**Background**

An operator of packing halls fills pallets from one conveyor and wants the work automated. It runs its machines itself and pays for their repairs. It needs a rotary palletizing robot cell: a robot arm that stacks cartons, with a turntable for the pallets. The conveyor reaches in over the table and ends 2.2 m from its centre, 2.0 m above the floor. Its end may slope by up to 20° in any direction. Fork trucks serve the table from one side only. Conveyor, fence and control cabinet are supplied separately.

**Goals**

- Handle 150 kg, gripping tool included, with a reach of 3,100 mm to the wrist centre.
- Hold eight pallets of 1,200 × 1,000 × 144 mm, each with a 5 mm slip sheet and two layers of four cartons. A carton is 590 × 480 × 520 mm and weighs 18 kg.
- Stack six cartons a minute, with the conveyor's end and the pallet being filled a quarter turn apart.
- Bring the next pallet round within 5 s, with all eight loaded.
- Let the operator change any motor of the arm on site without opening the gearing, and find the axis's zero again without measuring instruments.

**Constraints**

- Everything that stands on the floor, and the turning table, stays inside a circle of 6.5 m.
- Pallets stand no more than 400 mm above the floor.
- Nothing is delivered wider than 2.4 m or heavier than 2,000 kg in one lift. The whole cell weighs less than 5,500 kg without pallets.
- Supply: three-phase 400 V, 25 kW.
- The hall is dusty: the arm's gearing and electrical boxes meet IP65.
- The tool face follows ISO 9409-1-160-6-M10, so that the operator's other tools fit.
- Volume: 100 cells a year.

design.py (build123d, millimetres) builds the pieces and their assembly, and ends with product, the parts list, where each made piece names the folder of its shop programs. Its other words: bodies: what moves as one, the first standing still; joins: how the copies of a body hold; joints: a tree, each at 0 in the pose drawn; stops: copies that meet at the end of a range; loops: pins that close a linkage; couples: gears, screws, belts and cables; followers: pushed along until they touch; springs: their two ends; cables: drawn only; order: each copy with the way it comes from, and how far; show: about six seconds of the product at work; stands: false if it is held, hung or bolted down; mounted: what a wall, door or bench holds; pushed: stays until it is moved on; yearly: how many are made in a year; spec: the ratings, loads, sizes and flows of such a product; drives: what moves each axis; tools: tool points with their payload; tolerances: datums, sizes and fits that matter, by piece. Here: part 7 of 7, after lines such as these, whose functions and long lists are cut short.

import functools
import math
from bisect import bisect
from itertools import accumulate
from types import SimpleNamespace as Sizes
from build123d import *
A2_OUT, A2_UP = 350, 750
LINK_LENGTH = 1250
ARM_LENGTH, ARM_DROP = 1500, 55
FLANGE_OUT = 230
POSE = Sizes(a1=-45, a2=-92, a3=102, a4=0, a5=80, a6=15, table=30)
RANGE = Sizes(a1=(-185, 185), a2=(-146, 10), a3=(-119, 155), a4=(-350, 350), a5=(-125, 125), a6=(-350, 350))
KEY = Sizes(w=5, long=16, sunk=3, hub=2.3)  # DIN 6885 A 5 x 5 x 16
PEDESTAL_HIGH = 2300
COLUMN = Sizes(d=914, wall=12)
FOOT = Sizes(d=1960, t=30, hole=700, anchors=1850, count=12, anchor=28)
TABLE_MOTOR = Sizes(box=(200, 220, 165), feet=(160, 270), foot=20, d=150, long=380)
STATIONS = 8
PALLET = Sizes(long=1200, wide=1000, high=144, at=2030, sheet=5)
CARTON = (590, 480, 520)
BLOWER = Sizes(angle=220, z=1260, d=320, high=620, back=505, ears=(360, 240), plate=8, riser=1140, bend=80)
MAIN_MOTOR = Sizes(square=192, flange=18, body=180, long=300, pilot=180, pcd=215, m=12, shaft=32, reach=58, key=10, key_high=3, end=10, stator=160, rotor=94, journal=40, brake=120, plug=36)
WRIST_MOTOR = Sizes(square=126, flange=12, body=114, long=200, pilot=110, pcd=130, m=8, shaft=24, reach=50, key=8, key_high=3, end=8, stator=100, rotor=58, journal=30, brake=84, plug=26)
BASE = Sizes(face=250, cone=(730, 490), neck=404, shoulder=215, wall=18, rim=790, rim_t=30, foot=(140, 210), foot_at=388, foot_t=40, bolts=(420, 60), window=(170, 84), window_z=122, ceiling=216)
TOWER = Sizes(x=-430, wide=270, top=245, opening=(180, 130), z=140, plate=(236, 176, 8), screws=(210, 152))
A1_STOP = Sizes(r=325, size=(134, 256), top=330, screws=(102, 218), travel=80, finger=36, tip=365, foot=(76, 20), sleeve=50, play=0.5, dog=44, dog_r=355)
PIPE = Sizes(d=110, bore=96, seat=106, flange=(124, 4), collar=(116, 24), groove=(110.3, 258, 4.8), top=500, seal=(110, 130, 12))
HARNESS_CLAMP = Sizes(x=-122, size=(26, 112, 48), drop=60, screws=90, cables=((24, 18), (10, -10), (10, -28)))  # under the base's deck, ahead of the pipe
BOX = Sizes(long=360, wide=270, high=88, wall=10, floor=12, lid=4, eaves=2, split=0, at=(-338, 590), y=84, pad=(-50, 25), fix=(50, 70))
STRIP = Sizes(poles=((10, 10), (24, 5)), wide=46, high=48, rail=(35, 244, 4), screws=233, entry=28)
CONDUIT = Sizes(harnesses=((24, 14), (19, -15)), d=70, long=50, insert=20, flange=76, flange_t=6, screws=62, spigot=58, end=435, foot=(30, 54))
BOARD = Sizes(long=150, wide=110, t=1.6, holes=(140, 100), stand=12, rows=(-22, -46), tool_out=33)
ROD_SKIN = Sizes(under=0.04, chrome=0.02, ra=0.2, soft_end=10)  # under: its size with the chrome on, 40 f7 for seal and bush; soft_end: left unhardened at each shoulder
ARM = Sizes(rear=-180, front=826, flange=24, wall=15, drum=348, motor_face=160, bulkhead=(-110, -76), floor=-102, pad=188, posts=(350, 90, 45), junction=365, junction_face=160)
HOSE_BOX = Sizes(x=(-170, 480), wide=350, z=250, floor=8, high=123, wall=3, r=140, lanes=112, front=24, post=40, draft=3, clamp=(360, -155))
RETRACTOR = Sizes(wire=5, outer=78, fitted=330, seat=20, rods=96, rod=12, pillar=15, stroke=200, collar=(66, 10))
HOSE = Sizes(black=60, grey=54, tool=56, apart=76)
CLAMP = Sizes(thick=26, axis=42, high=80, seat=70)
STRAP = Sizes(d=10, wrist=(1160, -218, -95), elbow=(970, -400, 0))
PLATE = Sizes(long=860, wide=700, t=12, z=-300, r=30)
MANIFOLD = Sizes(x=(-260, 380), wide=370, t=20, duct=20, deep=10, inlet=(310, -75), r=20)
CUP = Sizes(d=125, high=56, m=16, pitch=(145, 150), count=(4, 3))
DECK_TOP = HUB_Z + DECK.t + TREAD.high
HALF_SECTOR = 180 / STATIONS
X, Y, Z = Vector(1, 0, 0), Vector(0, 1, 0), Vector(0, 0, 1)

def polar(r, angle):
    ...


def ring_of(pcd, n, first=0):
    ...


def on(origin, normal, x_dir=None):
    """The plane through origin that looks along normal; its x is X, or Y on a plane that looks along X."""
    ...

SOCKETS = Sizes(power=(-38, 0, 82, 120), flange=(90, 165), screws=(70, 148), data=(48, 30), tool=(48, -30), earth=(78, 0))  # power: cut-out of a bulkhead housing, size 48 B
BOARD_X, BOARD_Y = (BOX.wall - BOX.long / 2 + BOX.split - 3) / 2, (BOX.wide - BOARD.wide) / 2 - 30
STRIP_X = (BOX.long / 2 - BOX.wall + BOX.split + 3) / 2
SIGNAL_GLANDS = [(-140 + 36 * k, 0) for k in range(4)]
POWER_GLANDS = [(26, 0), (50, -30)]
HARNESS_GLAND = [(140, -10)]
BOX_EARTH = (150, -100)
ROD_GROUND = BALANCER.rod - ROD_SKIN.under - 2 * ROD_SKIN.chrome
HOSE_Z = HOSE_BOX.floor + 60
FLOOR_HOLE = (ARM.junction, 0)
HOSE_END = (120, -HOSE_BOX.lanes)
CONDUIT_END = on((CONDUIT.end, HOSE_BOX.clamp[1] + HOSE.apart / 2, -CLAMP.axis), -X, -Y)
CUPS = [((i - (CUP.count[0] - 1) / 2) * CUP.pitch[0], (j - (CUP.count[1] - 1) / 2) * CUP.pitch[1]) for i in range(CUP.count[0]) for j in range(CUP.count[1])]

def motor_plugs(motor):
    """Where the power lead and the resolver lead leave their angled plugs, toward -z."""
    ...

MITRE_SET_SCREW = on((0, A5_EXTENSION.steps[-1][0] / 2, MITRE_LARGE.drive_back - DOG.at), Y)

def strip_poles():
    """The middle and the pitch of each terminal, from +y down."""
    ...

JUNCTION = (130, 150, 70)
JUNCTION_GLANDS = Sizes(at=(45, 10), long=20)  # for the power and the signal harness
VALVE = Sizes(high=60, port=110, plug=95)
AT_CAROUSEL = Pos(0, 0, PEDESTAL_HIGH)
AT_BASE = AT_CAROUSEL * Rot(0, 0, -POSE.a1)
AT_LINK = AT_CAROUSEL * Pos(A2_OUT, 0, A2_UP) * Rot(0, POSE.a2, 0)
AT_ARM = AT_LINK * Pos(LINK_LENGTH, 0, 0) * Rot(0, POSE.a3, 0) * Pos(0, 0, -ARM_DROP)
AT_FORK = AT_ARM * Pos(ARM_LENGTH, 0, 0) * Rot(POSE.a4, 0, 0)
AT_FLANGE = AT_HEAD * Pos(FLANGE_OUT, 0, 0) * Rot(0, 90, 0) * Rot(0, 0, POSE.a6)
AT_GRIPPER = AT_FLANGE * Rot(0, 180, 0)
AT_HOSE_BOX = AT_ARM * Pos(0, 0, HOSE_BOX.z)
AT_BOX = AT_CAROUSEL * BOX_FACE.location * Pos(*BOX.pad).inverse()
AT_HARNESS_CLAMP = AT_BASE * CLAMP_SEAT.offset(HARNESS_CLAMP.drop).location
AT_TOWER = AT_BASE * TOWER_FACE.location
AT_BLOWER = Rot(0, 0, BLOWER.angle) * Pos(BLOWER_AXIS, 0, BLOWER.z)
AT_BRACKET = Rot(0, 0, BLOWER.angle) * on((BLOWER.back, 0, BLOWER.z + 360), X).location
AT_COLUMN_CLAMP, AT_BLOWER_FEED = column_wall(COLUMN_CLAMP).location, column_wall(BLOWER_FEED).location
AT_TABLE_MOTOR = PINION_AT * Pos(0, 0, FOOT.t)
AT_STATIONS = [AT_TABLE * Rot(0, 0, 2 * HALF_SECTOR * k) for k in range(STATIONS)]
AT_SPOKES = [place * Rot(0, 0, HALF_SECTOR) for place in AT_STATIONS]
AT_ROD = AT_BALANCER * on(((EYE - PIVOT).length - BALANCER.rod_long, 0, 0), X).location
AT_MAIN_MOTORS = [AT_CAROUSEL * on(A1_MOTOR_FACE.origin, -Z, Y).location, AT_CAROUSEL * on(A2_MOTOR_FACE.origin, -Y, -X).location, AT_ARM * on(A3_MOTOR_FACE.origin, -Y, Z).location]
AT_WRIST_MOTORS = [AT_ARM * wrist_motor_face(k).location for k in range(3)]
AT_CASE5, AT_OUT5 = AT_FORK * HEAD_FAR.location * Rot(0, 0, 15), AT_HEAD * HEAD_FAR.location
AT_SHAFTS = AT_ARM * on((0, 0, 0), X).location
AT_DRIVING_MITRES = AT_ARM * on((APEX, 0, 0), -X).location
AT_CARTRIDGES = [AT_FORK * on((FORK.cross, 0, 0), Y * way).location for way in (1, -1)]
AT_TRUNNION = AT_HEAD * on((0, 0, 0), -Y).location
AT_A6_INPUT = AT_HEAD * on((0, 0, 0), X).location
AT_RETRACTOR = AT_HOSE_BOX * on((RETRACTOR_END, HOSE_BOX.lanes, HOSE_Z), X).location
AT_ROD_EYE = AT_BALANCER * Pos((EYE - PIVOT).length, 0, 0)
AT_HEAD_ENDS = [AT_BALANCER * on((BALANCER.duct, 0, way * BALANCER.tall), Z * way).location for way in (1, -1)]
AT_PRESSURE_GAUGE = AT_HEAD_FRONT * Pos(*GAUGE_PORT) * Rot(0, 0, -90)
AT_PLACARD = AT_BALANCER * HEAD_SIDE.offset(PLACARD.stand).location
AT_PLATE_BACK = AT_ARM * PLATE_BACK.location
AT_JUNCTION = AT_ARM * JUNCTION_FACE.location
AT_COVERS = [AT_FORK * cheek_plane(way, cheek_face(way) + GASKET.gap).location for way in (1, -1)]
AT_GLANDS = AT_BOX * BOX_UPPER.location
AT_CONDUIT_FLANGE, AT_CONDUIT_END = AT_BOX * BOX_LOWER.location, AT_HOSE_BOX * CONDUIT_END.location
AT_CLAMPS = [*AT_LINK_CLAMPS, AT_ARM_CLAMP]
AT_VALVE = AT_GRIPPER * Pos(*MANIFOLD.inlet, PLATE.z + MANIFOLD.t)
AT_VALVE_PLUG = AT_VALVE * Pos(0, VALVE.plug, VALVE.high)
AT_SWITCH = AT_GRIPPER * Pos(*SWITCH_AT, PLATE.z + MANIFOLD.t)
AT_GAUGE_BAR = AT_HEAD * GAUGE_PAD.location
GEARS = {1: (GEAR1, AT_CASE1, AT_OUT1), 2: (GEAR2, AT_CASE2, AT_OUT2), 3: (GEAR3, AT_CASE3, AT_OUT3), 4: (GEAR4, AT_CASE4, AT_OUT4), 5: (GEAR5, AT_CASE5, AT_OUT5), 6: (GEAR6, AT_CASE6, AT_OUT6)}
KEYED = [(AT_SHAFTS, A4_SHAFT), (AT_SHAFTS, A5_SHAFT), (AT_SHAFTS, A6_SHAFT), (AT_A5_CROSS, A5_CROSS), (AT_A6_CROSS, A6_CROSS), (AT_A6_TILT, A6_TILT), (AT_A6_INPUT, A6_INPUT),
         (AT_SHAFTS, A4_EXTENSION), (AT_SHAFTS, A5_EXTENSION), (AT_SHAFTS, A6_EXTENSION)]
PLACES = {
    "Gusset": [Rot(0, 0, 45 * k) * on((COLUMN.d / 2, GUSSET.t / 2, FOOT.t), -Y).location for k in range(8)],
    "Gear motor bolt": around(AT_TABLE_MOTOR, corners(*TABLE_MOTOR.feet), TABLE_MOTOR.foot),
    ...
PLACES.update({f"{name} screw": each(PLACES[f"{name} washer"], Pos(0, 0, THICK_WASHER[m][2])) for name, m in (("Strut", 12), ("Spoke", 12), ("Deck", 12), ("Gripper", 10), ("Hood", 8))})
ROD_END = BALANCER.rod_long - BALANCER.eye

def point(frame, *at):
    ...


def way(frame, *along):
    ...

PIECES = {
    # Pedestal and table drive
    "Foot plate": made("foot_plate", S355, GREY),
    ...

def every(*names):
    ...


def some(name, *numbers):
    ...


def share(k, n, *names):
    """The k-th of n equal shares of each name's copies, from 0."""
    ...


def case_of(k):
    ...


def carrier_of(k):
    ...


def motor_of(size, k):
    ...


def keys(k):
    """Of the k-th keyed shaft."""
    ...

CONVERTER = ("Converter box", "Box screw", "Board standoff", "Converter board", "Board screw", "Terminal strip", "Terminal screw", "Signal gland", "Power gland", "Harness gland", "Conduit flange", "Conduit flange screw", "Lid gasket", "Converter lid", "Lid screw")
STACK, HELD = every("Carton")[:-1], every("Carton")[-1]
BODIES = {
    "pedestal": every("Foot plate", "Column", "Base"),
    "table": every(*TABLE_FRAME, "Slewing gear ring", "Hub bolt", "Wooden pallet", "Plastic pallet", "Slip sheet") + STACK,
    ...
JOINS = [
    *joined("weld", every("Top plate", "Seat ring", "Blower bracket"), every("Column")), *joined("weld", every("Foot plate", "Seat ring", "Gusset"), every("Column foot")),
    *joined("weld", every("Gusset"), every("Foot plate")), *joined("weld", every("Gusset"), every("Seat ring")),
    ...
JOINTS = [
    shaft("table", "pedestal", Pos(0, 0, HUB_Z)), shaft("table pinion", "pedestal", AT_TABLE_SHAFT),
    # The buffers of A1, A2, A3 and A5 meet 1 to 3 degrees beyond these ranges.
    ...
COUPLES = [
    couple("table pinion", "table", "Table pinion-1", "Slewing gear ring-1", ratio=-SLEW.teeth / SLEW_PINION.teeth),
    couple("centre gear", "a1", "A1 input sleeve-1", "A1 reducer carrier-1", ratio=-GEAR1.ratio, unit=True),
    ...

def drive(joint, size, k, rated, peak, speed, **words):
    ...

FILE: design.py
# The motors' torque times the ratio, less the gearing's losses.
# The counterbalance takes 7 to 8 kN m off A2 at full reach; its gas is not among the springs
# The A6 motor turns with A4 as well as with A5
DRIVES = [
    drive("a1", "Main", 0, 3900, 9700, 86), drive("a2", "Main", 1, 4950, 13400, 84), drive("a3", "Main", 2, 5000, 12000, 84),
    drive("a4", "Wrist", 0, 1100, 2500, 100), drive("a5", "Wrist", 1, 990, 2200, 110, **{"with": "a4"}), drive("a6", "Wrist", 2, 600, 1400, 184, **{"with": "a5"}),
    {"joint": "table", "by": ["Table gear motor-1", "Table motor shaft-1"], "rated": 3950, "peak": 7900, "speed": 12, "brake": True},
]


# ================================================================ order of assembly
def put(copies, frame=Pos(), travel=150, along=(0, 0, 1)):
    return {"put": copies, "from": way(frame, *along), "travel": travel}


def fit(names, frame=Pos(), travel=150, along=(0, 0, 1)):
    """A step for each name, all from one side."""
    return [put(every(name), frame, travel, along) for name in names]


def screw_in(copies, travel=120, along=(0, 0, 1)):
    """A step for each copy, along its own axis."""
    return [put([copy], PLACES[name][int(k) - 1], travel, along) for copy in copies for name, k in [copy.rsplit("-", 1)]]


def set_in(copies, lift):
    """A step for each copy: in from outside the cell, then down."""
    places = [PLACES[name][int(k) - 1].position for copy in copies for name, k in [copy.rsplit("-", 1)]]
    return [{"put": [copy], "path": [[0, 0, lift], [round(v) for v in Vector(at.X, at.Y).normalized() * 2500]]} for copy, at in zip(copies, places)]


def screws(name, k=0, n=1, travel=120):
    """One step for screws that stand side by side."""
    return put(share(k, n, name), PLACES[name][k * len(PLACES[name]) // n], travel)


def first(copies):
    return {"put": copies}


def opened(copy):
    """A ring that is spread or folded to get into its groove."""
    return {"put": [copy], "in_place": "opened"}


def poured(copy):
    return {"put": [copy], "in_place": "poured"}


def built(name, steps, frame, travel, along=(0, 0, 1)):
    return [{"group": name, "steps": steps}, put([f"@{name}"], frame, travel, along)]


def both(name, *numbers):
    return some(f"{name} inner ring", *numbers) + some(f"{name} outer ring", *numbers)


def reducer(k, *inputs):
    return case_of(k) + carrier_of(k) + every(*inputs)


def main_reducer(k, *more, inputs=()):
    steps = [first(reducer(k, *inputs)), opened(f"A{k} O-ring-1"), *more]
    return [*built(f"A{k} reducer", steps, GEARS[k][1], 300, DOWN), screws(f"A{k} case screw")]


def motor_with(size, k, frame, *gear):
    steps = [first(motor_of(size, k) + share(k, 3, f"{size} motor rotor")), *[put([copy], frame, 280) for copy in gear]]
    return [*built(f"{size} motor {k + 1}", steps, frame, 400, DOWN), screws(f"{size} motor screw", k, 3, 400)]


def cross_drive(k, holder, shim, mitre):
    """A cross shaft in its two bearings, with its keys and its mitre gear. The inner bearing is pressed onto the bare shaft, and then by its outer ring into the holder;
    for the outer bearing and the gear, the shaft's other end stands on the anvil."""
    frame, name = KEYED[k + 3][0], ("A5 cross shaft", "A6 cross shaft", "A6 tilt shaft")[k]
    return [first([holder]), *[opened(f"Cartridge O-ring-{k + 1}")] * (k < 2), put(some("Cross shaft seal", k + 1), frame, along=DOWN),
            *built(f"{name} with bearing", [first(every(name)), put(both("Cross bearing", 2 * k + 1), frame)], frame, 150, DOWN), put(both("Cross bearing", 2 * k + 2), frame),
            opened(f"Cross shaft circlip-{k + 1}"), put(some("Mitre shim", shim), frame, along=DOWN), *screw_in(keys(k + 3), 30), put([mitre], frame, along=DOWN)]


UP, DOWN, FORWARD, BACK, FAR, NEAR = (0, 0, 1), (0, 0, -1), (1, 0, 0), (-1, 0, 0), (0, 1, 0), (0, -1, 0)
OVER = PEDESTAL_HIGH + 100
STOP_PIECES = ("Stop buffer", "Stop pin", "Stop buffer screw")

HUB_STEPS = [first(every("Hub plate")), *fit(["Post"]), *screw_in(every("Post pad")), put(every("Collar bar")[::2]), put(every("Collar bar")[1::2])]
SPOKE_STEPS = [[first(share(k, STATIONS, "Spoke")), *[put(share(k, STATIONS, name)) for name in ("Table lug", "Strut")], *screw_in(share(k, STATIONS, "Strut plate"), along=DOWN)] for k in range(STATIONS)]
DECK_STEPS = [[first(share(k, STATIONS, "Deck")), put(share(k, STATIONS, "Inner beam", "Outer beam"), along=DOWN)] for k in range(STATIONS)]
TABLE_STEPS = [*built("hub", HUB_STEPS, Pos(), OVER), poured("Hub grout-1"), screws("Hub bolt"),
               *[step for k, steps in enumerate(SPOKE_STEPS) for step in (*built(f"spoke {k + 1}", steps, AT_SPOKES[k], 400, FORWARD), *[screws(name, k, STATIONS) for name in ("Spoke washer", "Spoke screw", "Strut washer", "Strut screw")])],
               *[step for k, steps in enumerate(DECK_STEPS) for step in (*built(f"deck {k + 1}", steps, Pos(), 600, way(AT_STATIONS[k], 1, 0, 0.1)), screws("Deck washer", k, STATIONS), screws("Deck screw", k, STATIONS))]]
CAROUSEL_STEPS = [first(every("Carousel")), put(every("Pipe seal")), put(every("A2 input seal"), along=FAR),
                  *main_reducer(1, *fit(["Centre gear", "Centre gear screw"]), inputs=["A1 input sleeve"]), *main_reducer(2),
                  *[put(some(name, 1, 2), travel=200, along=NEAR) for name in STOP_PIECES], *screw_in(some("Oil plug", 2, 3, 4) + some("Gauge cartridge", 1), 40)]
SHAFT_STEPS = [first(every("A4 shaft")), put(both("A4 shaft bearing", 1), AT_SHAFTS, along=DOWN), *screw_in(keys(0), 30),
               *[step for k in (5, 6) for step in (*fit([f"A{k} shaft", f"A{k} shaft seal"], AT_SHAFTS, 1000, DOWN), put(both(f"A{k} shaft bearing", 1), AT_SHAFTS, along=DOWN), put(both(f"A{k} shaft bearing", 2), AT_SHAFTS),
                                                   opened(f"A{k} shaft circlip-1"), *screw_in(keys(k - 4), 30))]]
A4_STEPS = [first(every("A4 extension shaft")), put(both("A4 middle bearing", 1), AT_SHAFTS, 200, DOWN), opened("A4 middle circlip-1"),
            put(every("A5 front seal"), AT_SHAFTS), *screw_in(keys(7), 30), put(reducer(4, "A4 crank"), AT_SHAFTS, 200)]
MITRE_STEPS = [first(every("A5 extension shaft")), put(every("Bearing spacer"), AT_SHAFTS), put(both("A5 front bearing", 1), AT_SHAFTS), put(every("Driving mitre shim"), AT_SHAFTS), *screw_in(keys(8), 30),
               put(every("Driving mitre gear"), AT_SHAFTS), put(every("Mitre set screw with thread lock"), AT_DRIVING_MITRES * MITRE_SET_SCREW.location),
               put(every("A6 front seal"), AT_SHAFTS), put(every("A6 extension shaft"), AT_SHAFTS, 650, DOWN), put(both("A6 front bearing", 1), AT_SHAFTS), opened("A6 front snap ring-1"),
               put(some("Mitre shim", 1), AT_SHAFTS), {"put": keys(9), "path": [[round(far * v, 3) for v in way(AT_SHAFTS, *along)] for far, along in ((KEY.sunk + 1, FORWARD), (30, UP))]}, put(some("Small mitre gear", 1), AT_SHAFTS)]
INPUT_STEPS = [first(every("A6 input shaft")), put(both("A6 input bearing", 1), AT_A6_INPUT), opened("A6 input circlip-1"), put(some("Mitre shim", 4), AT_A6_INPUT, along=DOWN), *screw_in(keys(6), 30),
               put(some("Small mitre gear", 4), AT_A6_INPUT, along=DOWN)]
HEAD_STEPS = [first(every("Tilting body")), *built("A6 input", INPUT_STEPS, AT_A6_INPUT, 250), *fit(["Input retainer", "Input retainer screw"], AT_A6_INPUT),
              *built("A6 reducer", [first(reducer(6, "A6 crank")), opened("A6 O-ring-1")], AT_A6_INPUT, 150), screws("A6 case screw"),
              *fit(["Tool flange", "A6 carrier screw"], AT_FLANGE), put(some("Dowel", 3), AT_FLANGE), put(some("Dowel", 4, 5), AT_OUT5), *fit(["Gauge bar", "Gauge bar screw"], AT_GAUGE_BAR), put(every("Trunnion O-ring"), AT_TRUNNION),
              *screw_in(some("Oil plug", 8, 9) + some("Gauge cartridge", 6), 40)]
FOREARM_STEPS = [
    first(every("Forearm")), put(every("A3 input seal", "Blanking screw"), AT_ARM, along=NEAR), put(every("A4 shaft seal"), AT_ARM, along=BACK), *main_reducer(3),
    *built("drive shafts", SHAFT_STEPS, AT_ARM, 1500, BACK), *fit(["Bearing retainer", "Retainer screw"], AT_PLATE_BACK),
    # The A6 wheel is pressed on against a stop under its shaft's nose, which the forearm's open front lets in.
    *[step for k in (4, 5, 6) for step in (put(every(f"A{k} wheel"), AT_PLATE_BACK), opened(f"A{k} wheel circlip-1"))],
    *fit(["Arm extension", "Extension washer", "Extension screw"], AT_SHAFTS, 550), *built("A4 reducer", A4_STEPS, AT_SHAFTS, 650), screws("A4 case screw"),
    # The wheels are turned by hand until the splines find their sockets; then the motor plate covers them.
    *built("fork", [first(every("Fork")), *built("mitre drive", MITRE_STEPS, AT_SHAFTS, 150, DOWN), put(every("Fork O-ring"), AT_SHAFTS, 650, DOWN)], AT_SHAFTS, 650),
    put(some("Dowel", 1, 2), AT_PLATE_BACK), *fit(["Motor plate", "Motor plate screw"], AT_PLATE_BACK),
    put(every("Gauge plate"), AT_FORK), put(every("Pressure plate"), AT_FORK, along=DOWN), *fit(["A4 carrier screw"], AT_SHAFTS),
    *built("A5 cartridge", cross_drive(0, "Bearing cartridge-1", 5, "Driven mitre gear-1"), AT_CARTRIDGES[0], 200), screws("Cartridge screw", 0, 2),
    *built("A6 cartridge", cross_drive(1, "Bearing cartridge-2", 2, "Small mitre gear-2"), AT_CARTRIDGES[1], 200), screws("Cartridge screw", 1, 2),
    *built("tilting body", HEAD_STEPS, AT_A6_INPUT, 300), *built("A5 reducer", [first(reducer(5, "A5 crank")), put(some("Pulley", 2), AT_CASE5)], AT_CASE5, 200), screws("A5 case screw"), screws("A5 carrier screw", travel=150),
    *built("trunnion", [*cross_drive(2, "Trunnion-1", 3, "Small mitre gear-3"), put(both("Trunnion bearing", 1), AT_TRUNNION, along=DOWN)], AT_TRUNNION, 200), screws("Trunnion screw"),
    put(some("Pulley", 1), AT_COVERS[0]), put(some("Pulley", 3, 4), AT_COVERS[1]), *map(opened, every("Pulley circlip")), {"put": every("Belt"), "in_place": "wound"},
    *screw_in(every("Tension roller", "Tension roller screw")),
    *fit(["Far cover gasket", "Far belt cover"], AT_COVERS[0]), screws("Cover screw", 0, 2), *fit(["Near cover gasket", "Near belt cover"], AT_COVERS[1]), screws("Cover screw", 1, 2),
    *screw_in(every("Wrist buffer") + some("Oil plug", 5, 6, 7, 10, 11) + some("Gauge cartridge", 4, 5), 40), *screw_in([f"{name}-3" for name in STOP_PIECES], 200),
]
BALANCER_STEPS = [first(every("Balancer foot")), put(some("Pivot bush", 1), along=NEAR), put(some("Pivot bush", 2), along=FAR), put(every("Balancer tube"), AT_ROD), opened("Tube O-ring-1"),
                  *built("piston", [first(every("Piston rod")), opened("Piston O-ring-1"), put(every("Piston"), AT_ROD, along=DOWN), opened("Piston seal-1")], AT_ROD, 400),
                  *built("gland", [first(every("Balancer head")), *fit(["Rod seal", "Guide bush"], AT_ROD, along=DOWN), put(every("Rod wiper"), AT_ROD)], AT_ROD, 500),
                  *fit(["Tie rod", "Tie nut", "Rod eye"], AT_ROD, 500), put(every("Accumulator"), AT_ROD, 40, DOWN), put(every("Pressure gauge"), AT_PRESSURE_GAUGE),
                  put(every("Duct plug"), AT_HEAD_ENDS[0]), put(every("Rupture disc"), AT_HEAD_ENDS[1]), *fit(["Placard spacer", "Placard", "Placard screw"], AT_PLACARD)]
RETRACTOR_STEPS = [first(every("Hose box front")), *fit(["Stop pillar"], AT_RETRACTOR, 400, DOWN), screws("Guide rod screw"), *fit(["Guide rod", "Return spring", "Spring seat", "Stop washer", "Stop screw", "Hose collar"], AT_RETRACTOR, 400, DOWN)]
HOSE_BOX_STEPS = [first(every("Hose box floor")), opened("Grommet-1"), *built("retractor", RETRACTOR_STEPS, AT_HOSE_BOX, 150), put(every("Cover post") + some("Single clamp", 2), AT_HOSE_BOX), screws("Floor screw"),
                  *screw_in(some("Twin clamp", 3) + some("Twin clamp screw", 3)), put(every("Clamp nut"), AT_HOSE_BOX), put(every("Conduit end fitting"), AT_HOSE_BOX, along=DOWN), screws("Conduit end screw")]

ROBOT_STEPS = [
    first(every("Base")), put(every("Cable pipe")), opened("Pipe O-ring-1"), *fit(["Drain O-ring"]), *screw_in(some("Oil plug", 1), 40),
    *built("stop finger", [first(every("Stop finger")), put(every("Finger sleeve"))], Pos(), 150), *fit(["Stop housing", "Stop housing screw"]), *built("carousel", CAROUSEL_STEPS, AT_CAROUSEL, 400), screws("A1 carrier screw", travel=300), *screw_in(every("Pipe bush"), 40),
    *fit(["Harness clamp spacer", "Harness clamp", "Harness clamp screw"], AT_HARNESS_CLAMP, 300),
    *fit(["Connector plate", "Connector plate screw", "Motor socket", "Socket screw", "Round socket"], AT_TOWER), *screw_in(some("Earth screw", 1), 40),
    put(every("Link arm"), along=NEAR), screws("A2 carrier washer", travel=220), screws("A2 carrier screw", travel=220), *fit(["Hub cover", "Hub cover screw"], along=NEAR), *screw_in(some("Gauge cartridge", 2, 3), 40),
    *built("forearm", FOREARM_STEPS, AT_ARM, 300, FAR), screws("A3 carrier washer", travel=200), screws("A3 carrier screw", travel=200),
    *motor_with("Main", 0, AT_MAIN_MOTORS[0], *every("A1 pinion", "A1 pinion washer", "A1 pinion screw with thread lock")),
    *[step for k in (1, 2) for step in motor_with("Main", k, AT_MAIN_MOTORS[k], f"A{k + 1} input gear-1", f"Input gear screw with thread lock-{k}")],
    *[step for k in range(3) for step in motor_with("Wrist", k, AT_WRIST_MOTORS[k], f"A{k + 4} pinion-1", *share(k, 3, "Wrist pinion washer", "Wrist pinion screw with thread lock"))],
    *built("balancer", BALANCER_STEPS, AT_CAROUSEL, 800, BACK), *fit(["Eye pin", "Pivot pin", "Pivot screw"], travel=220, along=NEAR), opened("Eye pin circlip-1"),
    *fit(CONVERTER[:7], AT_BOX), put(every("Signal gland", "Power gland", "Harness gland"), AT_GLANDS, 30), *fit(["Conduit flange", "Conduit flange screw"], AT_CONDUIT_FLANGE, 80), *screw_in(some("Earth screw", 2)), *fit(CONVERTER[-3:], AT_BOX),
    *fit(["Junction box", "Junction box screw", "Spacer sleeve"], AT_ARM), *built("hose box", HOSE_BOX_STEPS, AT_ARM, 200), *fit(["Hose box screw", "Hose box cover", "Cover washer", "Hose box cover screw"], AT_ARM, 200),
    *screw_in(some("Twin clamp", 1, 2) + some("Twin clamp screw", 1, 2)),
]
GRIPPER_STEPS = [first(every("Suction plate")), *fit(["Manifold", "Manifold screw", "Vacuum valve", "Valve screw", "Vacuum switch"], AT_GRIPPER), put(every("Suction cup"), AT_FLANGE), put(every("Conduit fitting"), AT_VALVE_PLUG, 30)]
# The weldments are painted before anything is screwed to them. Cables, oil, and the balancer's charge go in before the gripper, and are no steps
ORDER = [
    first(every("Foot plate")), *fit(["Column foot", "Gusset", "Seat ring", "Column", "Top plate"], travel=300), put(every("Blower bracket"), AT_BRACKET), put(every("Clamp stud"), AT_COLUMN_CLAMP), put(every("Feed gland"), AT_BLOWER_FEED),
    put(every("Table gear motor", "Table motor shaft"), travel=300), *fit(["Gear motor bolt", "Table pinion", "Table pinion washer", "Table pinion bolt with thread lock"]),
    put(every("Slewing inner ring", "Slewing gear ring"), travel=OVER), poured("Seat grout-1"), screws("Slewing ring screw"), *TABLE_STEPS,
    *fit(["Vacuum unit", "Vacuum unit screw"], AT_BRACKET, 400), put(some("Single clamp", 1), AT_COLUMN_CLAMP),
    *built("robot", ROBOT_STEPS, Pos(), 300), *set_in(every("Base washer", "Base bolt"), 90),
    *fit(["Adapter", "Hood", "Gripper washer", "Gripper screw"], AT_FLANGE), *built("suction plate", GRIPPER_STEPS, AT_FLANGE, 200), screws("Hood washer", travel=30), screws("Hood screw", travel=40),
    *set_in(every("Wooden pallet", "Plastic pallet", "Slip sheet") + STACK, 600), put([HELD], AT_FLANGE),
]


# ================================================================ cables and hoses
def via(body, frame, at, along):
    return [body, point(frame, *at), way(frame, *along)]


def cable(d, finish, *through):
    return {"d": d, "finish": finish, "through": list(through)}


def plug(body, frame, motor, k):
    """A motor's power plug (k = 0) or resolver plug (1)."""
    return via(body, frame, motor_plugs(motor)[k], UP)


def through_wall(at, inward):
    """Through a gland of the converter box, from its cap to its inner mouth or back."""
    ends = [via("carousel", AT_GLANDS, (*at, z), DOWN if inward else UP) for z in (40, -BOX.wall)]
    return ends if inward else ends[::-1]


def base_lead(k, socket, lane, top, *rest):
    """From a socket on the base through the harness clamp, up the cable pipe, where it twists with A1, and over to the converter box."""
    (d, y), (thick, _, high) = HARNESS_CLAMP.cables[k], HARNESS_CLAMP.size
    clamped = [via("pedestal", AT_HARNESS_CLAMP, (x, -y, high / 2), FORWARD) for x in (-thick / 2, thick / 2)]
    return cable(d, SHEATH, via("pedestal", AT_TOWER, socket, DOWN), *clamped, via("pedestal", AT_BASE, (-15, y, BASE.ceiling + 10), UP),
                 via("carousel", AT_CAROUSEL, (*lane, PIPE.top + 20), UP), via("carousel", AT_CAROUSEL, top, BACK), *rest)


def board_plug(x, y, along):
    return via("carousel", AT_BOX, (x, BOARD_Y + y, BOX.floor + BOARD.stand + 10), along)


def terminal(pole, side):
    """Into a terminal: the base's cores come from side 1, those of the motors from side -1."""
    return via("carousel", AT_BOX, (STRIP_X + side * STRIP.wide / 2, strip_poles()[pole][0], BOX.floor + STRIP.entry), (-side, 0, 0))


def cores(wall, at, side, *poles):
    mouths = [via("carousel", wall, (at[0] + x, at[1] + y, -BOX.wall), DOWN) for x, y in ring_of(2 * len(poles) - 2, len(poles))]
    return [cable(4 if pole < STRIP.poles[0][0] else 3, SHEATH, mouth, terminal(pole, side)) for mouth, pole in zip(mouths, poles)]


def signal_lead(k, inward):
    wall, end = through_wall(SIGNAL_GLANDS[k], inward), board_plug(SIGNAL_GLANDS[k][0], BOARD.wide / 2 - 4, NEAR if inward else FAR)
    return [*wall, end] if inward else [end, *wall]


def harness_lead(k, x, y):
    """A lead of the arm's signal harness, which comes in on the board's side of the wall, to its plug."""
    u, v = ring_of(10, 5)[k]
    return cable(4, SHEATH, via("carousel", AT_CONDUIT_FLANGE, (CONDUIT.harnesses[1][1] + u, v, -BOX.wall), DOWN), via("carousel", AT_BOX, (x, BOARD_Y + y - 35, BOX.high - 25), FAR), board_plug(x, y, DOWN))


def arm_harness(k):
    """The two ends of the power (k = 0) or the signal harness (1) that stand out of the conduit: into the converter box, and round into the junction box."""
    (d, x), y = CONDUIT.harnesses[k], JUNCTION_GLANDS.at[k]
    r, gland_x = (y - CONDUIT_END.origin.Y + x) / 2, JUNCTION[0] / 2 + JUNCTION_GLANDS.long
    return [cable(d, SHEATH, *[via("carousel", AT_CONDUIT_FLANGE, (x, 0, z), DOWN) for z in (CONDUIT.insert, -BOX.wall)]),
            cable(d, SHEATH, *[via("forearm", AT_CONDUIT_END, (x, 0, z), DOWN) for z in (CONDUIT.insert, CONDUIT.end - ARM.junction - gland_x)], via("forearm", AT_JUNCTION, (gland_x + r, y - r, 42), FAR),
                  *[via("forearm", AT_JUNCTION, (at, y, JUNCTION[2] / 2), BACK) for at in (gland_x, JUNCTION[0] / 2)])]


def forearm_lead(k, j):
    """The power (j = 0) or resolver lead (1) of A3 to A6 (k = 0 to 3), from the junction box."""
    y, z, start = 175 - 18 * k, 205 + 22 * j, via("forearm", AT_JUNCTION, (45 - 28 * k, JUNCTION[1] / 2, 25 + 22 * j), FAR)
    if k == 0:
        return cable((14, 8)[j], SHEATH, start, via("forearm", AT_ARM, (150 + 30 * j, 480 + 30 * j, z), (-1, 0.6, 0)), plug("forearm", AT_MAIN_MOTORS[2], MAIN_MOTOR, j))
    end = (AT_ARM.inverse() * AT_WRIST_MOTORS[k - 1] * Pos(motor_plugs(WRIST_MOTOR)[j])).position
    turn = via("forearm", AT_ARM, (end.X - 90 - 14 * j, (y + end.Y) / 2, (z + end.Z) / 2), (0, end.Y - y, end.Z - z))
    return cable((12, 8)[j], SHEATH, start, *[via("forearm", AT_ARM, (x, y, z), BACK) for x in (250, end.X + 20)], turn, plug("forearm", AT_WRIST_MOTORS[k - 1], WRIST_MOTOR, j))


def in_clamp(k, side):
    """Through a twin clamp: the black conduit on side 1, the suction hose on side -1."""
    return via(("link arm", "link arm", "forearm")[k], AT_CLAMPS[k], (0, side * HOSE.apart / 2, CLAMP.axis), BACK if k == 2 else FORWARD)


def in_strap(side):
    """Through the strap that ties the tool hose (side 1) to the suction hose (side -1) ahead of the wrist."""
    return via("forearm", AT_STRAP, (side * (HOSE.tool + 2) / 2, 0, 0), UP)


def below_elbow(side):
    """Through the strap that ties the conduit (side 1) to the suction hose (side -1). It is not fast to the link arm: both hoses bend with A3 over all the length from the upper twin clamp on."""
    return via("link arm", AT_ELBOW_STRAP, (side * (HOSE.black + 2) / 2, 0, 0), UP)


def strap(body, frame, hose):
    r, off = hose / 2 + STRAP.d / 2, (hose + 2) / 2
    turns = [(0, 90), (-off, 90), (-off, 180), (-off, 270), (off, 270), (off, 0), (off, 90), (STRAP.d / 4, 90)]
    return cable(STRAP.d, SHEATH, *[via(body, frame * Pos(x, 0), (*polar(r, angle), 0), (*polar(1, angle + 90), 0)) for x, angle in turns])


AT_STRAP = AT_ARM * on(STRAP.wrist, X).location
AT_ELBOW_STRAP = AT_LINK * on(STRAP.elbow, X, Z).location
SHEATH, WORLD = "black rubber", Pos()

# Supply, all from the cabinet, whose cables end at the base's sockets:
#   400 V three-phase: a servo drive for each axis (A1 to A3: 20 A, 48 A peak; A4 to A6: 8 A, 20 A peak), 3 A for the table's inverter, 5 A for the blower.
#   24 V, 8 A: six brakes (an output each), through the motor socket, the terminal strip and each motor's power lead.
#   24 V, 1 A: the converter board, through the data socket; it makes 12 V for the resolvers' excitation and 3.3 V for its controller.
#   24 V, 2 A: vacuum valve and vacuum switch, through the tool socket, the conduit and the tool hose.
# Each resolver and its motor's thermistor reach an input of the converter board; RS-485 takes the positions to the cabinet.
# The stop buttons and the fence's gates open the cabinet's two-channel circuit, which cuts the drives and drops the brakes.
# Each rail has its fuse in the cabinet, and each power lead an earth core; the screw on the connector plate takes the bonding strap.
CABLES = [
    base_lead(0, (*SOCKETS.power[:2], TOWER.plate[2] - 18), (-20, 0), (-200, 70, 890), *through_wall(HARNESS_GLAND[0], True)), *cores(AT_GLANDS, HARNESS_GLAND[0], 1, 1, 4, 7, 9, 14, 25),
    base_lead(1, (*SOCKETS.data, TOWER.plate[2] - 14), (18, 16), (-65, 45, 685), *signal_lead(0, True)),
    base_lead(2, (*SOCKETS.tool, TOWER.plate[2] - 14), (18, -16), (-75, 30, 730), *signal_lead(1, True)),
    cable(8, SHEATH, *signal_lead(2, False), via("carousel", AT_CAROUSEL, (-90, 260, 830), (1, 0.3, 0.2)), plug("carousel", AT_MAIN_MOTORS[0], MAIN_MOTOR, 1)),
    cable(8, SHEATH, *signal_lead(3, False), via("carousel", AT_CAROUSEL, (-130, 290, 735), (0.6, 1, 0)), via("carousel", AT_CAROUSEL, (160, 430, 730), FORWARD), plug("carousel", AT_MAIN_MOTORS[1], MAIN_MOTOR, 1)),
    cable(14, SHEATH, *through_wall(POWER_GLANDS[0], False), via("carousel", AT_CAROUSEL, (-90, 230, 880), (1, 0.5, 0)), plug("carousel", AT_MAIN_MOTORS[0], MAIN_MOTOR, 0)), *cores(AT_GLANDS, POWER_GLANDS[0], -1, 4),
    cable(14, SHEATH, *through_wall(POWER_GLANDS[1], False), via("carousel", AT_CAROUSEL, (-190, 320, 820), (0.5, 1, 0)), via("carousel", AT_CAROUSEL, (140, 460, 775), FORWARD), plug("carousel", AT_MAIN_MOTORS[1], MAIN_MOTOR, 0)),
    *cores(AT_GLANDS, POWER_GLANDS[1], -1, 1),
    *cores(AT_CONDUIT_FLANGE, (CONDUIT.harnesses[0][1], 0), -1, 7, 14, 25, 31),
    cable(3, "#7fae1c plastic", via("carousel", AT_BOX, (BOX_EARTH[0] - 4, BOX_EARTH[1], BOX.floor + 2), (-1, 0, 2)), terminal(-1, 1)),  # the box's earth
    *[harness_lead(k, *at) for k, at in enumerate([(x, y) for y in BOARD.rows for x, _ in SIGNAL_GLANDS[2:]] + [(SIGNAL_GLANDS[1][0], BOARD.tool_out)])],
    # The black conduit, and the two harnesses in it
    cable(HOSE.black, "black plastic", *[via("carousel", AT_CONDUIT_FLANGE, (0, 0, z), UP) for z in (CONDUIT.insert, CONDUIT.long)], via("carousel", AT_CAROUSEL, (-650, -60, 395), NEAR), via("carousel", AT_CAROUSEL, (-330, -320, 400), (1, -0.2, 0)),
          via("carousel", AT_CAROUSEL, (80, -345, 430), (1, 0, 0.2)), in_clamp(0, 1), in_clamp(1, 1), below_elbow(1),
          via("link arm", AT_LINK, (1360, -420, -30), (0.7, 0.4, -0.6)), in_clamp(2, 1), via("forearm", AT_CONDUIT_END, (0, 0, CONDUIT.insert), DOWN)),
    *arm_harness(0), *arm_harness(1),
    *[forearm_lead(k, j) for k in range(4) for j in (0, 1)],
    # The tool hose: its lead from the junction box, its reserve in the hose box, and its run to the gripper
    cable(10, SHEATH, via("forearm", AT_JUNCTION, (0, 0, JUNCTION[2]), UP), via("forearm", AT_HOSE_BOX, (*FLOOR_HOLE, 12), UP), via("forearm", AT_HOSE_BOX, (HOSE_END[0] + 40, HOSE_END[1], HOSE_Z), BACK)),
    cable(HOSE.tool, "black plastic", via("forearm", AT_HOSE_BOX, (HOSE_END[0] + 40, HOSE_END[1], HOSE_Z), BACK), via("forearm", AT_HOSE_BOX, (-15, HOSE_END[1], HOSE_Z), BACK), via("forearm", AT_HOSE_BOX, (-15 - HOSE_BOX.lanes, 0, HOSE_Z), FAR),
          via("forearm", AT_HOSE_BOX, (-15, HOSE_BOX.lanes, HOSE_Z), FORWARD), via("spring seat", AT_RETRACTOR, (0, 0, 0), UP), via("forearm", AT_HOSE_BOX, (HOSE_BOX.x[1], HOSE_BOX.lanes, HOSE_Z), FORWARD),
          via("forearm", AT_ARM, (780, -40, 165), (1, -0.6, -0.55)), in_strap(1), via("fork", AT_FORK, (30, -235, -70), FORWARD),
          via("flange", AT_GRIPPER, (270, -40, 70), (0.5, 0.6, -0.7)), via("flange", AT_VALVE_PLUG, (0, 0, 22), DOWN)),
    cable(6, SHEATH, via("flange", AT_VALVE, (0, 135, 40), FAR), via("flange", AT_SWITCH, (0, -32, 100), UP), via("flange", AT_SWITCH, (0, 0, 70), DOWN)),
    # The suction hose, from the vacuum unit to the valve
    cable(HOSE.grey, "#6f8a88 plastic", via("pedestal", AT_BLOWER, (0, 2 * BLOWER.bend, BLOWER.riser - 50), DOWN), via("pedestal", AT_CAROUSEL, (40, -560, -290), FORWARD),
          via("pedestal", AT_COLUMN_CLAMP, (0, 0, HOSE_Z - HOSE_BOX.floor), FORWARD), via("pedestal", AT_CAROUSEL, (820, -400, -200), (1, -0.3, -0.1)), via("carousel", AT_CAROUSEL, (1190, -450, -60), UP),
          via("carousel", AT_CAROUSEL, (660, -425, 400), (-0.7, 0.1, 0.7)), in_clamp(0, -1), in_clamp(1, -1), below_elbow(-1),
          via("link arm", AT_LINK, (1345, -440, -105), (0.65, 0.45, -0.6)), in_clamp(2, -1), via("forearm", AT_ARM, (800, -230, -90), (1, -0.1, -0.6)), in_strap(-1),
          via("fork", AT_FORK, (80, -275, 25), (1, 0.25, 0.1)), via("flange", AT_VALVE, (0, 0, VALVE.port + 170), DOWN), via("flange", AT_VALVE, (0, 0, VALVE.port), DOWN)),
    strap("forearm", AT_STRAP, HOSE.tool), strap("link arm", AT_ELBOW_STRAP, HOSE.black),
    # The blower's feed runs down inside the column to the floor duct; that of the table's motor leaves along the floor
    cable(14, SHEATH, via("pedestal", AT_BLOWER, (BLOWER.d / 2, -50, 360), NEAR), via("pedestal", AT_BLOWER, (30, -215, 230), (-1, -0.2, -0.6)), *[via("pedestal", AT_BLOWER_FEED, (0, 0, z), DOWN) for z in (30, -COLUMN.wall)],
          via("pedestal", WORLD, (-200, -50, 1200), DOWN), via("pedestal", WORLD, (-60, -20, 10), DOWN)),
    cable(14, SHEATH, via("pedestal", AT_TABLE_MOTOR, (TABLE_MOTOR.d / 2, 330, 86), FORWARD), via("pedestal", AT_TABLE_MOTOR, (420, 330, 7 - FOOT.t), FORWARD)),
]


# ================================================================ the work: a carton from the conveyor onto an empty pallet, while the table indexes
def carry(seconds, r, bearing, z, turn, table, tilt=0):
    """The move that brings the carton's underside to (r, bearing, z), turned by turn from the radius."""
    out, rise = r - A2_OUT, z + CARTON[2] + CUP.high + PLATE.t - PLATE.z + FLANGE_OUT - PEDESTAL_HIGH - A2_UP
    span, fore = math.hypot(out, rise), math.hypot(ARM_LENGTH, ARM_DROP)
    corner = lambda a, b, c: math.degrees(math.acos((a * a + b * b - c * c) / (2 * a * b)))
    a2 = -math.degrees(math.atan2(rise, out)) - corner(LINK_LENGTH, span, fore)
    a3 = 180 - corner(LINK_LENGTH, fore, span) - math.degrees(math.atan2(ARM_DROP, ARM_LENGTH))
    angles = dict(a2=a2, a3=a3, a4=tilt, a5=90 - a2 - a3, a6=turn)
    return {"move": {"a1": bearing, **{name: round(angle - getattr(POSE, name), 2) for name, angle in angles.items()}, "table": table, "spring seat": round(0.8 * abs(turn - POSE.a6))}, "seconds": seconds}


PALLET_TOP = DECK_TOP + PALLET.high + PALLET.sheet
INDEX = -2 * HALF_SECTOR
# The lowest and farthest place of all: an outer carton of the first layer, on the empty pallet that the table brings round
CORNER = Vector(PALLET.at + CARTON[0] / 2 + 3, -CARTON[1] / 2 - 3)
CORNER_TURN = round(math.degrees(math.atan2(CORNER.Y, CORNER.X)), 1)
BEARING = POSE.table + INDEX + CORNER_TURN
SHOW = [carry(0.9, 1700, 10, 3100, POSE.a6, 0.2 * INDEX), carry(1.5, 2200, -40, 2400, 70, 0.6 * INDEX, tilt=20), carry(1.2, CORNER.length, BEARING, PALLET_TOP + 1200, CORNER_TURN, INDEX),
        *[carry(seconds, CORNER.length, BEARING, PALLET_TOP + over, CORNER_TURN, INDEX) for seconds, over in ((0.8, 300), (0.6, 3), (0.6, 400))],
        {"move": {**{name: 0 for name in vars(RANGE)}, "table": INDEX, "spring seat": 0}, "seconds": 1.5}]

product = {
    "name": "Rotary palletizing robot cell",
    "yearly": 100,
    "pieces": PIECES,
    "bodies": BODIES,
    "joins": JOINS,
    "joints": JOINTS,
    "loops": [{"between": ["balancer rod", "link arm"], "at": point(AT_ROD_EYE), "axis": [0, 1, 0]}],
    "couples": COUPLES,
    "stops": [{"joint": "spring seat", "at": 0, "between": ["Spring seat-1", "Stop washer-1"]}, {"joint": "spring seat", "at": RETRACTOR.stroke, "between": ["Spring seat-1", "Stop pillar-1"]},
              *[{"joint": "a1 stop", "at": way * A1_STOP.travel, "between": ["Finger sleeve-1", "Stop housing-1"]} for way in (1, -1)]],
    "followers": [{"joint": "a1 stop", "between": ["Stop finger-1", "Carousel-1"], "pushed": True}],
    "springs": [{"copy": "Return spring-1", "from": ["spring seat", point(AT_RETRACTOR, 0, 0, RETRACTOR.seat)], "to": ["forearm", point(AT_RETRACTOR, 0, 0, RETRACTOR.seat + RETRACTOR.fitted)]}],
    "drives": DRIVES,
    "tools": [{"on": "Tool flange-1", "at": point(AT_FLANGE), "payload_kg": 150}],
    "cables": CABLES,
    "order": ORDER,
    "show": SHOW,
    "stands": False,
    "mounted": ["Foot plate-1"],
    "tolerances": {"Piston rod": {"general": "ISO 2768-mK", "features": [{"at": [ROD_GROUND / 2, 0, ROD_END / 2], "size": "js6", "ra": ROD_SKIN.ra}]}},
    # The arm weighs 1285 kg; pedestal, table, their drive and the gripper are an estimate.
    # The watts are those of all motors together; IP65 holds for the arm's gear rooms and boxes, not for the table's open gear or the blower
    "spec": {"grams": 1285000 + 3700000, "volts": 400, "watts": 25000, "ip": 65, "loads": [{"in": "Balancer tube-1", "bar": 225}],
             "flows": [{"of": "air", "bar": -0.35, "in": point(AT_GRIPPER, *CUPS[0], PLATE.z + 5), "out": point(AT_GRIPPER, *MANIFOLD.inlet, PLATE.z + MANIFOLD.t - 5), "bore": 8}]},
}
